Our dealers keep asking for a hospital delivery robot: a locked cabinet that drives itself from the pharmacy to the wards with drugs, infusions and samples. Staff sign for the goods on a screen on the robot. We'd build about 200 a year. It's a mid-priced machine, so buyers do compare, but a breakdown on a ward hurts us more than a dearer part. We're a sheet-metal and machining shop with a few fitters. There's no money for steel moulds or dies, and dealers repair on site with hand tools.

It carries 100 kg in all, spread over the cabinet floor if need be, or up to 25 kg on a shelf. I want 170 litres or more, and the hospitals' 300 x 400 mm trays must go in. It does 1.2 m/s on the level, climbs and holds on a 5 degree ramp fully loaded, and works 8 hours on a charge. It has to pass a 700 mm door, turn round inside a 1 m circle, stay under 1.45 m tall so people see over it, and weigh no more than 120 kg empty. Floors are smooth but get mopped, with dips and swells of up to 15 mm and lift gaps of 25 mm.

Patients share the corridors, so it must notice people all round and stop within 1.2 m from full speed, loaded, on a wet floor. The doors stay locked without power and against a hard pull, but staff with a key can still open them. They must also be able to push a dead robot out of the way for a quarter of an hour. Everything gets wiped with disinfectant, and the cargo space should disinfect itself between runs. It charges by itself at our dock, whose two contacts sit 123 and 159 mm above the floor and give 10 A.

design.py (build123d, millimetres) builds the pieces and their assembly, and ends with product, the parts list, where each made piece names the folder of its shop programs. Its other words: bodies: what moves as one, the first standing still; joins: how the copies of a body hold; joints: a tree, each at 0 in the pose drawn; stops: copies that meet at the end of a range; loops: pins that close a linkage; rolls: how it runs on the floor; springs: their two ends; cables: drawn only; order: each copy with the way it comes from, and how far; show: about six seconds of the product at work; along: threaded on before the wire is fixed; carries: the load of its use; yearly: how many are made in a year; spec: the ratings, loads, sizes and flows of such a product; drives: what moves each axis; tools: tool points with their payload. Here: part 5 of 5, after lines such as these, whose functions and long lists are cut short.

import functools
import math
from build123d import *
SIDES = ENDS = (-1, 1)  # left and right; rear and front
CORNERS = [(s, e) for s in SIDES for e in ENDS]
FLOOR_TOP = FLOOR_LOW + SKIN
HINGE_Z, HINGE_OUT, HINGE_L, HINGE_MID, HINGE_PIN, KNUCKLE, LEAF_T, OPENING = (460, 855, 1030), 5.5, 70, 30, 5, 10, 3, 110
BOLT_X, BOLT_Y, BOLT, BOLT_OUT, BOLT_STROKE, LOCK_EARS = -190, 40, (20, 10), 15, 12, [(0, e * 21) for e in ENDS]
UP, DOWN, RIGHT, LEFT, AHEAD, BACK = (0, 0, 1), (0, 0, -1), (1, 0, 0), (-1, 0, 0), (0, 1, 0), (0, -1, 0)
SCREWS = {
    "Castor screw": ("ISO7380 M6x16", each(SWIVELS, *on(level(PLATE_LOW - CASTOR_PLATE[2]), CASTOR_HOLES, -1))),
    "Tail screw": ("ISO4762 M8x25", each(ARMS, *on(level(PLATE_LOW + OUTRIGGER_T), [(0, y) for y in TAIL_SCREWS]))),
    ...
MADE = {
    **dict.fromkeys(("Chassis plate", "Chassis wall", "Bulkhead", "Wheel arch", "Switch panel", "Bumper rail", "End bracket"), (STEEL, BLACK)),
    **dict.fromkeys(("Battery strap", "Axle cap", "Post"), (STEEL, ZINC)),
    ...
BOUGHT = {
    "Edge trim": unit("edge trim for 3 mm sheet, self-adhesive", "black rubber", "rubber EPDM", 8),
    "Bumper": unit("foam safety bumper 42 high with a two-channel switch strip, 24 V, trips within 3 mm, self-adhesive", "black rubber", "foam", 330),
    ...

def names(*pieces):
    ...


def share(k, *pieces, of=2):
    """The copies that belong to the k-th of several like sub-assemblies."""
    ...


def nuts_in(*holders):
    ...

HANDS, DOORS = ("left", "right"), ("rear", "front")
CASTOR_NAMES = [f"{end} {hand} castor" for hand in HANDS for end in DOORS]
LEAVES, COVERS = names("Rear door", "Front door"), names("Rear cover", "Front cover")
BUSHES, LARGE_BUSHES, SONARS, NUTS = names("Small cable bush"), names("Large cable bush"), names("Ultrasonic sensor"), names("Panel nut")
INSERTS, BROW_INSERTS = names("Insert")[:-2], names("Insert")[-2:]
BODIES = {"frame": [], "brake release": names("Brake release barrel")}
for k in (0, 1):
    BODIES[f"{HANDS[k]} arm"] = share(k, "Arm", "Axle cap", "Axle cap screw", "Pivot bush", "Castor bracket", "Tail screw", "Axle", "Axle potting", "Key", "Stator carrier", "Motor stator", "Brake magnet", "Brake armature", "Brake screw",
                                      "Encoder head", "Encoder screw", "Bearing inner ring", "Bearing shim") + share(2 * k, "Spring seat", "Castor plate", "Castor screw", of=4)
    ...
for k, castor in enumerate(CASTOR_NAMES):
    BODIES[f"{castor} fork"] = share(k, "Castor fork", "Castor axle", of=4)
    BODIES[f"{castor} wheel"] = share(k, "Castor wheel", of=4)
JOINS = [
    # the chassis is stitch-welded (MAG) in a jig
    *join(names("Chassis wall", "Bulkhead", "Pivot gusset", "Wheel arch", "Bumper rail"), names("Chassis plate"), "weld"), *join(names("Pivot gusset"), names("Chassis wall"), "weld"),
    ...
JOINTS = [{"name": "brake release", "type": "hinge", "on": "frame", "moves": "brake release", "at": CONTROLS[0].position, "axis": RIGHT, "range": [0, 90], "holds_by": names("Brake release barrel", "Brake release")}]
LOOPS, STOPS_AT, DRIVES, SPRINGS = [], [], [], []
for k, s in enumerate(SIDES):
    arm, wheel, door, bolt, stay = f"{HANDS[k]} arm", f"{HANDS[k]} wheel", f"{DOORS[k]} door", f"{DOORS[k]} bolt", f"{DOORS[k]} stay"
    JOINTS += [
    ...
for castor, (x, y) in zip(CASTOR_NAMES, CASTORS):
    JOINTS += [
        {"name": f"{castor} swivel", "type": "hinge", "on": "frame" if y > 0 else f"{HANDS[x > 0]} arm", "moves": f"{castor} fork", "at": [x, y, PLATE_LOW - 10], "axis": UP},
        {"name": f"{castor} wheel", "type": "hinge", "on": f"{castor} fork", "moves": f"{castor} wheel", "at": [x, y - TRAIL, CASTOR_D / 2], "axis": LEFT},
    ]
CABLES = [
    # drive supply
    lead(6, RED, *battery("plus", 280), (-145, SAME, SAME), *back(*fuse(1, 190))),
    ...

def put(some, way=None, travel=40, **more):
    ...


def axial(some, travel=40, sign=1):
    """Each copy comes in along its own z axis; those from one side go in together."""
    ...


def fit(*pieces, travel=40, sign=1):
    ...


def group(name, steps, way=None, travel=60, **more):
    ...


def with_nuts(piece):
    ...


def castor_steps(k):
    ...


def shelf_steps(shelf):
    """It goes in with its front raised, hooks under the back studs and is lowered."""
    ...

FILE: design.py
def drive_steps(k):
    """Hub motor, rocker, rear castor and fork are built on the bench and go in from below. The rim is lowered over the stator on a mandrel that stands in the axle's tip,
    and turned until the brake's teeth meet; the seal passes the axle's flat on a sleeve; the O-ring is stretched on"""
    hand, out, back = HANDS[k], (SIDES[k], 0, 0), (-SIDES[k], 0, 0)
    own = functools.partial(share, k)
    inner, outer = zip(own("Bearing inner ring"), own("Bearing outer ring"))
    rim = put(own("Hub shell")) + put(own("Tyre"), back, 60) + put(outer, back, 70) + put(own("Brake hub"), back, 70) + axial(own("Brake disc screw")) + put(own("Motor rotor"), back, 50)
    lid = put(own("Hub lid")) + put(own("Shaft seal"), back) + put(own("Encoder ring"), out) + put(inner, out) + put(own("Hub O-ring"), in_place="opened")
    hub = (put(own("Axle")) + put(own("Key"), DOWN) + put(own("Stator carrier"), out, 60) + put(own("Motor stator"), back, 100) + put(own("Encoder head"), back, 80) + axial(own("Encoder screw"), 80)
           + put(own("Brake magnet", "Brake armature", "Brake disc"), out, 60) + axial(own("Brake screw"), 80) + group(f"{hand} rim", rim, out, 70) + put(own("Hub cap"), out)
           + put(own("Bearing shim"), back, 70) + group(f"{hand} hub lid", lid, back, 70) + axial(own("Hub lid screw"), 60) + put(own("Axle potting"), in_place="poured"))
    arm = (put(own("Arm")) + axial(own("Pivot bush")) + put(own("Pivot fork"), UP, 60) + put(own("Pivot pin"), out, 70) + put(own("Pivot clip"), DOWN, 30) + axial(own("Pin set screw"))
           + put(own("Castor bracket"), UP) + axial(own("Tail screw")) + castor_steps(2 * k) + group(f"{hand} hub motor", hub, DOWN, 60) + put(own("Axle cap"), DOWN, 80) + axial(own("Axle cap screw"), 90)
           + put(own("Spring seat")[:1], UP) + put(own("Rocker spring"), UP) + put(own("Spring seat")[1:], UP))
    # the rocker is pushed up against its spring while the droop stop is screwed in
    return (group(f"{hand} drive", arm, DOWN, 130) + axial(own("Fork screw"), 70)
            + [step for piece in ("Droop sleeve", "Droop ring", "Droop washer", "Droop screw") for step in put(own(piece), DOWN, 70)])


def end_steps(k):
    steps = put(share(k, "End bracket")) + axial([f"Depth camera-{k + 1}"]) + axial(share(k, "Camera screw"))
    if k == 0:
        steps += fit("Charging block", "Block screw", "Charging strip") + fit("Terminal screw", "Terminal spacer", "Terminal washer", "Lug", "Terminal nut", travel=50)
    return group(f"{DOORS[k]} sensor bracket", steps, (0, ENDS[k], 0), 90) + axial(share(k, "Bracket screw"), 170)


def cover_steps(k):
    """A cover is plugged in while it stands clear of the chassis; the loop of its leads folds as it is pushed home."""
    own, inward = functools.partial(share, k), (0, -ENDS[k], 0)
    steps = put([COVERS[k]])
    for n, boss in enumerate(own("Cover boss"), 4 * k):
        steps += group(f"cover boss {n + 1}", put([boss]) + axial([INSERTS[n]]), DOWN, 60)
    steps += put(own("Loom clamp", "Camera window", "Left light strip", "Right light strip"), inward, 60)
    if k == 0:
        steps += fit("Speaker", sign=-1) + fit("Grille film", "Reset button", "Charge socket") + axial(["Stop button-1", "Stop button head-1"], 60) + axial(NUTS[2:4], 50)
    return put(own("Cover plug"), (ENDS[k], 0, 0), 30) + group(f"{DOORS[k]} cover", steps, (0, ENDS[k], 0), 380)


def door_steps(k):
    own, opened = functools.partial(share, k), {"aside": dict.fromkeys(BODIES["rear door"], [-400, 0, 0])} if k else {}
    upper, lower = own("Friction washer")
    stay = put(own("Stay bracket")) + put(own("Door stay"), UP) + put(own("Stay rivet"), UP)
    steps = (put([LEAVES[k]]) + put(own("Hinge block"), (0, -ENDS[k], 0)) + put(own("Door leaf"), RIGHT) + axial(own("Door leaf screw")) + put(own("Door rail"), RIGHT) + put(own("Door stile"), RIGHT)
             + axial(nuts_in(*own("Door rail")))
             + put(own("Door pull"), LEFT) + put(own("Door panel"), RIGHT, 20) + axial(own("Pull screw")) + put(own("Door magnet"), RIGHT)
             + group(f"{DOORS[k]} keeper", put(own("Keeper")) + put(own("Keeper shroud"), DOWN), RIGHT) + group(f"{DOORS[k]} stay", stay, RIGHT) + axial(own("Keeper screw"))
             + put([upper], UP) + put(own("Stay washer"), UP) + put(own("Stay guide"), UP) + (put(names("Meeting seal"), BACK) if k else []))
    return (group(f"{DOORS[k]} door leaf", steps, path=[[-12, 0, 0], [0, ENDS[k] * 14, 0], [-400, 0, 0]], aside={own("Lock bolt")[0]: [0, 0, BOLT_STROKE]})
            + [step for pin in own("Hinge pin") for step in axial([pin], HINGE_L + 5)]
            + [step for copy in [lower, *own("Guide washer", "Guide screw")] for step in put([copy], path=[[0, 0, -60], [0, -ENDS[k] * 340, 0], [-150, 0, 0]], **opened)])

CHASSIS_STEPS = (
    put(names("Chassis plate")) + put(names("Chassis wall"), UP) + put(names("Bulkhead"), UP, 170) + put(share(0, "Wheel arch", "Pivot gusset"), LEFT, 150) + put(share(1, "Wheel arch", "Pivot gusset"), RIGHT, 150)
    + put(names("Switch panel"), UP, 90) + put(names("Bumper rail"), AHEAD, 120) + fit("Deck nut", "Post nut", travel=20)
    + fit("Base standoff", sign=-1) + put(names("Edge trim"), UP, 60) + axial(LARGE_BUSHES[:8], 20) + put(names("Motor lead clamp"), DOWN)
    + castor_steps(1) + castor_steps(3) + fit("Lock nut", "Buffer") + drive_steps(0) + drive_steps(1) + put(names("Skirt"), DOWN) + fit("Skirt screw", travel=60)
)
ELECTRIC_STEPS = (
    put(["Brake release-1"], path=[[26, 0, 0], [0, -300, 0]]) + put(["Main switch-1"], path=[[26, 0, 0], [0, 300, 0]]) + axial(NUTS[:2]) + fit("Brake release barrel", sign=-1)
    + fit("Servo driver", "Safety relay", "Precharge resistor", "Tilt sensor", "Module screw", "Computer", "Computer screw", "Fan", "Fan screw", "Contactor", "Contactor screw", travel=140)
    + fit("Main fuse", "Standby supply", "Gear screw", travel=170) + put(names("Power board"), UP, 170) + axial(share(0, "Board screw"), 170) + end_steps(0)
)
# The battery is fitted and plugged in before the deck. To change it, the front cover and the camera's bracket come off, its plugs are pulled, and it slides out with its strap.
BATTERY_STEPS = (
    group("battery", put(names("Battery strap")) + put(names("Battery pad"), DOWN, 140) + put(names("Battery"), DOWN, 140), AHEAD, 560) + fit("Strap screw", travel=170) + end_steps(1)
)
DECK_STEPS = put(names("Deck")) + axial(LARGE_BUSHES[8:9])
for k in (0, 1):
    DECK_STEPS += group(f"{DOORS[k]} scanner", put(share(k, "Scanner shelf")) + put(share(k, "Scanner", "Scanner window"), UP, 50) + axial(share(k, "Scanner screw")), DOWN, 60)
DECK_STEPS = group("deck", DECK_STEPS + fit("Scanner shelf screw", "Cover socket", "Socket screw"), UP, 60) + put(names("Slot liner"), UP) + fit("Deck screw", "Post")
CEILING_STEPS = (
    with_nuts("Ceiling") + fit("Roof standoff", sign=-1) + axial(BUSHES[4:]) + put(share(0, "Lock", "Lock bolt"), UP) + put(share(1, "Lock", "Lock bolt"), UP)
    + fit("Lock screw", "Screen computer", "Roof bay screw", "Lock board") + axial(share(1, "Board screw")) + fit("Door switch", "Switch screw")
)
CABINET_STEPS = (
    group("floor pan", with_nuts("Floor pan"), UP) + axial(LARGE_BUSHES[9:]) + put(names("Sill"), UP, 90) + axial(BUSHES[:4], 20) + fit("Post washer", "Sill screw", travel=150)
    + put(names("Upright"), UP, 90) + axial(nuts_in(*names("Sill", "Upright")), 20) + fit("Splice plate", "Splice screw") + fit("Sensor hub", "Sensor hub screw", travel=90)
    + put(names("Right band"), RIGHT, 430) + put(names("Left band"), LEFT, 100) + fit("Band screw", "Side sensor") + axial(SONARS[:4])
    + group("cargo floor", with_nuts("Cargo floor"), UP, 760) + put(names("Threshold seal"), in_place="poured") + put(["Sill cap-1"], BACK) + put(["Sill cap-2"], AHEAD)
    + fit("Floor runner", "Floor screw", "Hatch seal", "Floor hatch", "Hatch screw")
    + group("liner", with_nuts("Liner") + fit("Trunk clamp"), UP, 730) + fit("Liner screw", "Shelf stud") + put(names("Lamp fitting", "Ultraviolet tube"), LEFT, 70) + fit("Lamp screw")
    + [step for k, (s, e) in enumerate(CORNERS) for step in put(share(k, "Corner bracket", of=4), UP, 60) + put(share(k, "Corner screw", of=4), path=[[-s * 15, 0, 0], [0, e * 40, 0]])]
    + axial(nuts_in(*names("Corner bracket"))) + group("ceiling", CEILING_STEPS, UP, 60) + fit("Ceiling screw")
    + axial(share(0, "Skin pad")) + group("skin", put(names("Skin")) + axial(share(1, "Skin pad"), 20, -1), UP, 800) + axial(SONARS[4:]) + fit("Rear camera") + put(NUTS[4:5], path=[[0, 19, 0], [0, 0, 70]])
    + put(share(0, "Frame leaf"), BACK, 50) + put(share(1, "Frame leaf"), AHEAD, 50) + fit("Frame leaf screw", travel=100) + put(names("Gasket"), LEFT)
)
ROOF_STEPS = put(names("Roof"))
for k, pillar in enumerate(names("Roof pillar")):
    ROOF_STEPS += group(f"roof pillar {k + 1}", put([pillar]) + axial([INSERTS[8 + k]]), DOWN)
ROOF_STEPS += (
    put(names("Antenna"), DOWN) + put(names("Card reader"), UP) + put(["Stop button-2", "Stop button head-2"], UP, 60) + fit("Key release") + axial(NUTS[5:], 60)
    + group("screen pod", with_nuts("Pod stand") + fit("Screen pod", travel=80) + fit("Screen tape", "Screen", "Beacon"), UP) + put(["Depth camera-3"], UP)
    + group("brow", put(names("Brow")) + axial(BROW_INSERTS), UP) + fit("Pod screw", "Tripod screw", travel=70)
)
ORDER = (
    CHASSIS_STEPS + ELECTRIC_STEPS + BATTERY_STEPS + DECK_STEPS + CABINET_STEPS + cover_steps(0) + cover_steps(1) + fit("Cover screw", travel=110) + put(names("Bumper"), AHEAD, 130)
    + group("roof", ROOF_STEPS, UP, 70) + fit("Roof screw") + [step for shelf in names("Shelf") for step in shelf_steps(shelf)] + door_steps(0) + door_steps(1)
)

product = {
    "name": "Hospital delivery robot",
    "yearly": 200,
    "pieces": {
        **{name: {"folder": name.lower().replace(" ", "_"), "material": material, "finish": finish} for name, (material, finish) in MADE.items()},
        **BOUGHT,
        **{name: {"bought": code} for name, (code, places) in SCREWS.items()},
    },
    "bodies": BODIES,
    "joins": JOINS,
    "joints": JOINTS,
    "loops": LOOPS,
    "stops": STOPS_AT,
    "springs": SPRINGS,
    "drives": DRIVES,
    "rolls": {"along": AHEAD, "wheels": [[f"{hand} wheel", tyre] for hand, tyre in zip(HANDS, names("Tyre"))] + [[f"{castor} wheel", wheel] for castor, wheel in zip(CASTOR_NAMES, names("Castor wheel"))]},
    "tools": [{"on": "Cargo floor-1", "at": [0, 0, FLOOR_TOP], "payload_kg": 100}],
    "carries": [{"on": ["Cargo floor-1"], "newtons": 1000}, {"on": ["Shelf-1"], "newtons": 250}, {"on": ["Shelf-2"], "newtons": 250}],
    "cables": CABLES,
    "order": ORDER,
    "show": [
        {"move": {"roll": 600}, "seconds": 1.8},
        {"move": {"rear bolt": BOLT_STROKE, "front bolt": BOLT_STROKE}, "seconds": 0.4},
        {"move": {"rear door": 100, "front door": 100}, "seconds": 1.3},
        {"move": {"rear door": 0, "front door": 0}, "seconds": 1.3},
        {"move": {"rear bolt": 0, "front bolt": 0}, "seconds": 0.4},
        {"move": {"roll": 0}, "seconds": 1.5},
    ],
    "spec": {"size": [508, 780, 1283], "grams": 90000, "volts": 25.6, "watts": 110, "run_hours": 8},
}
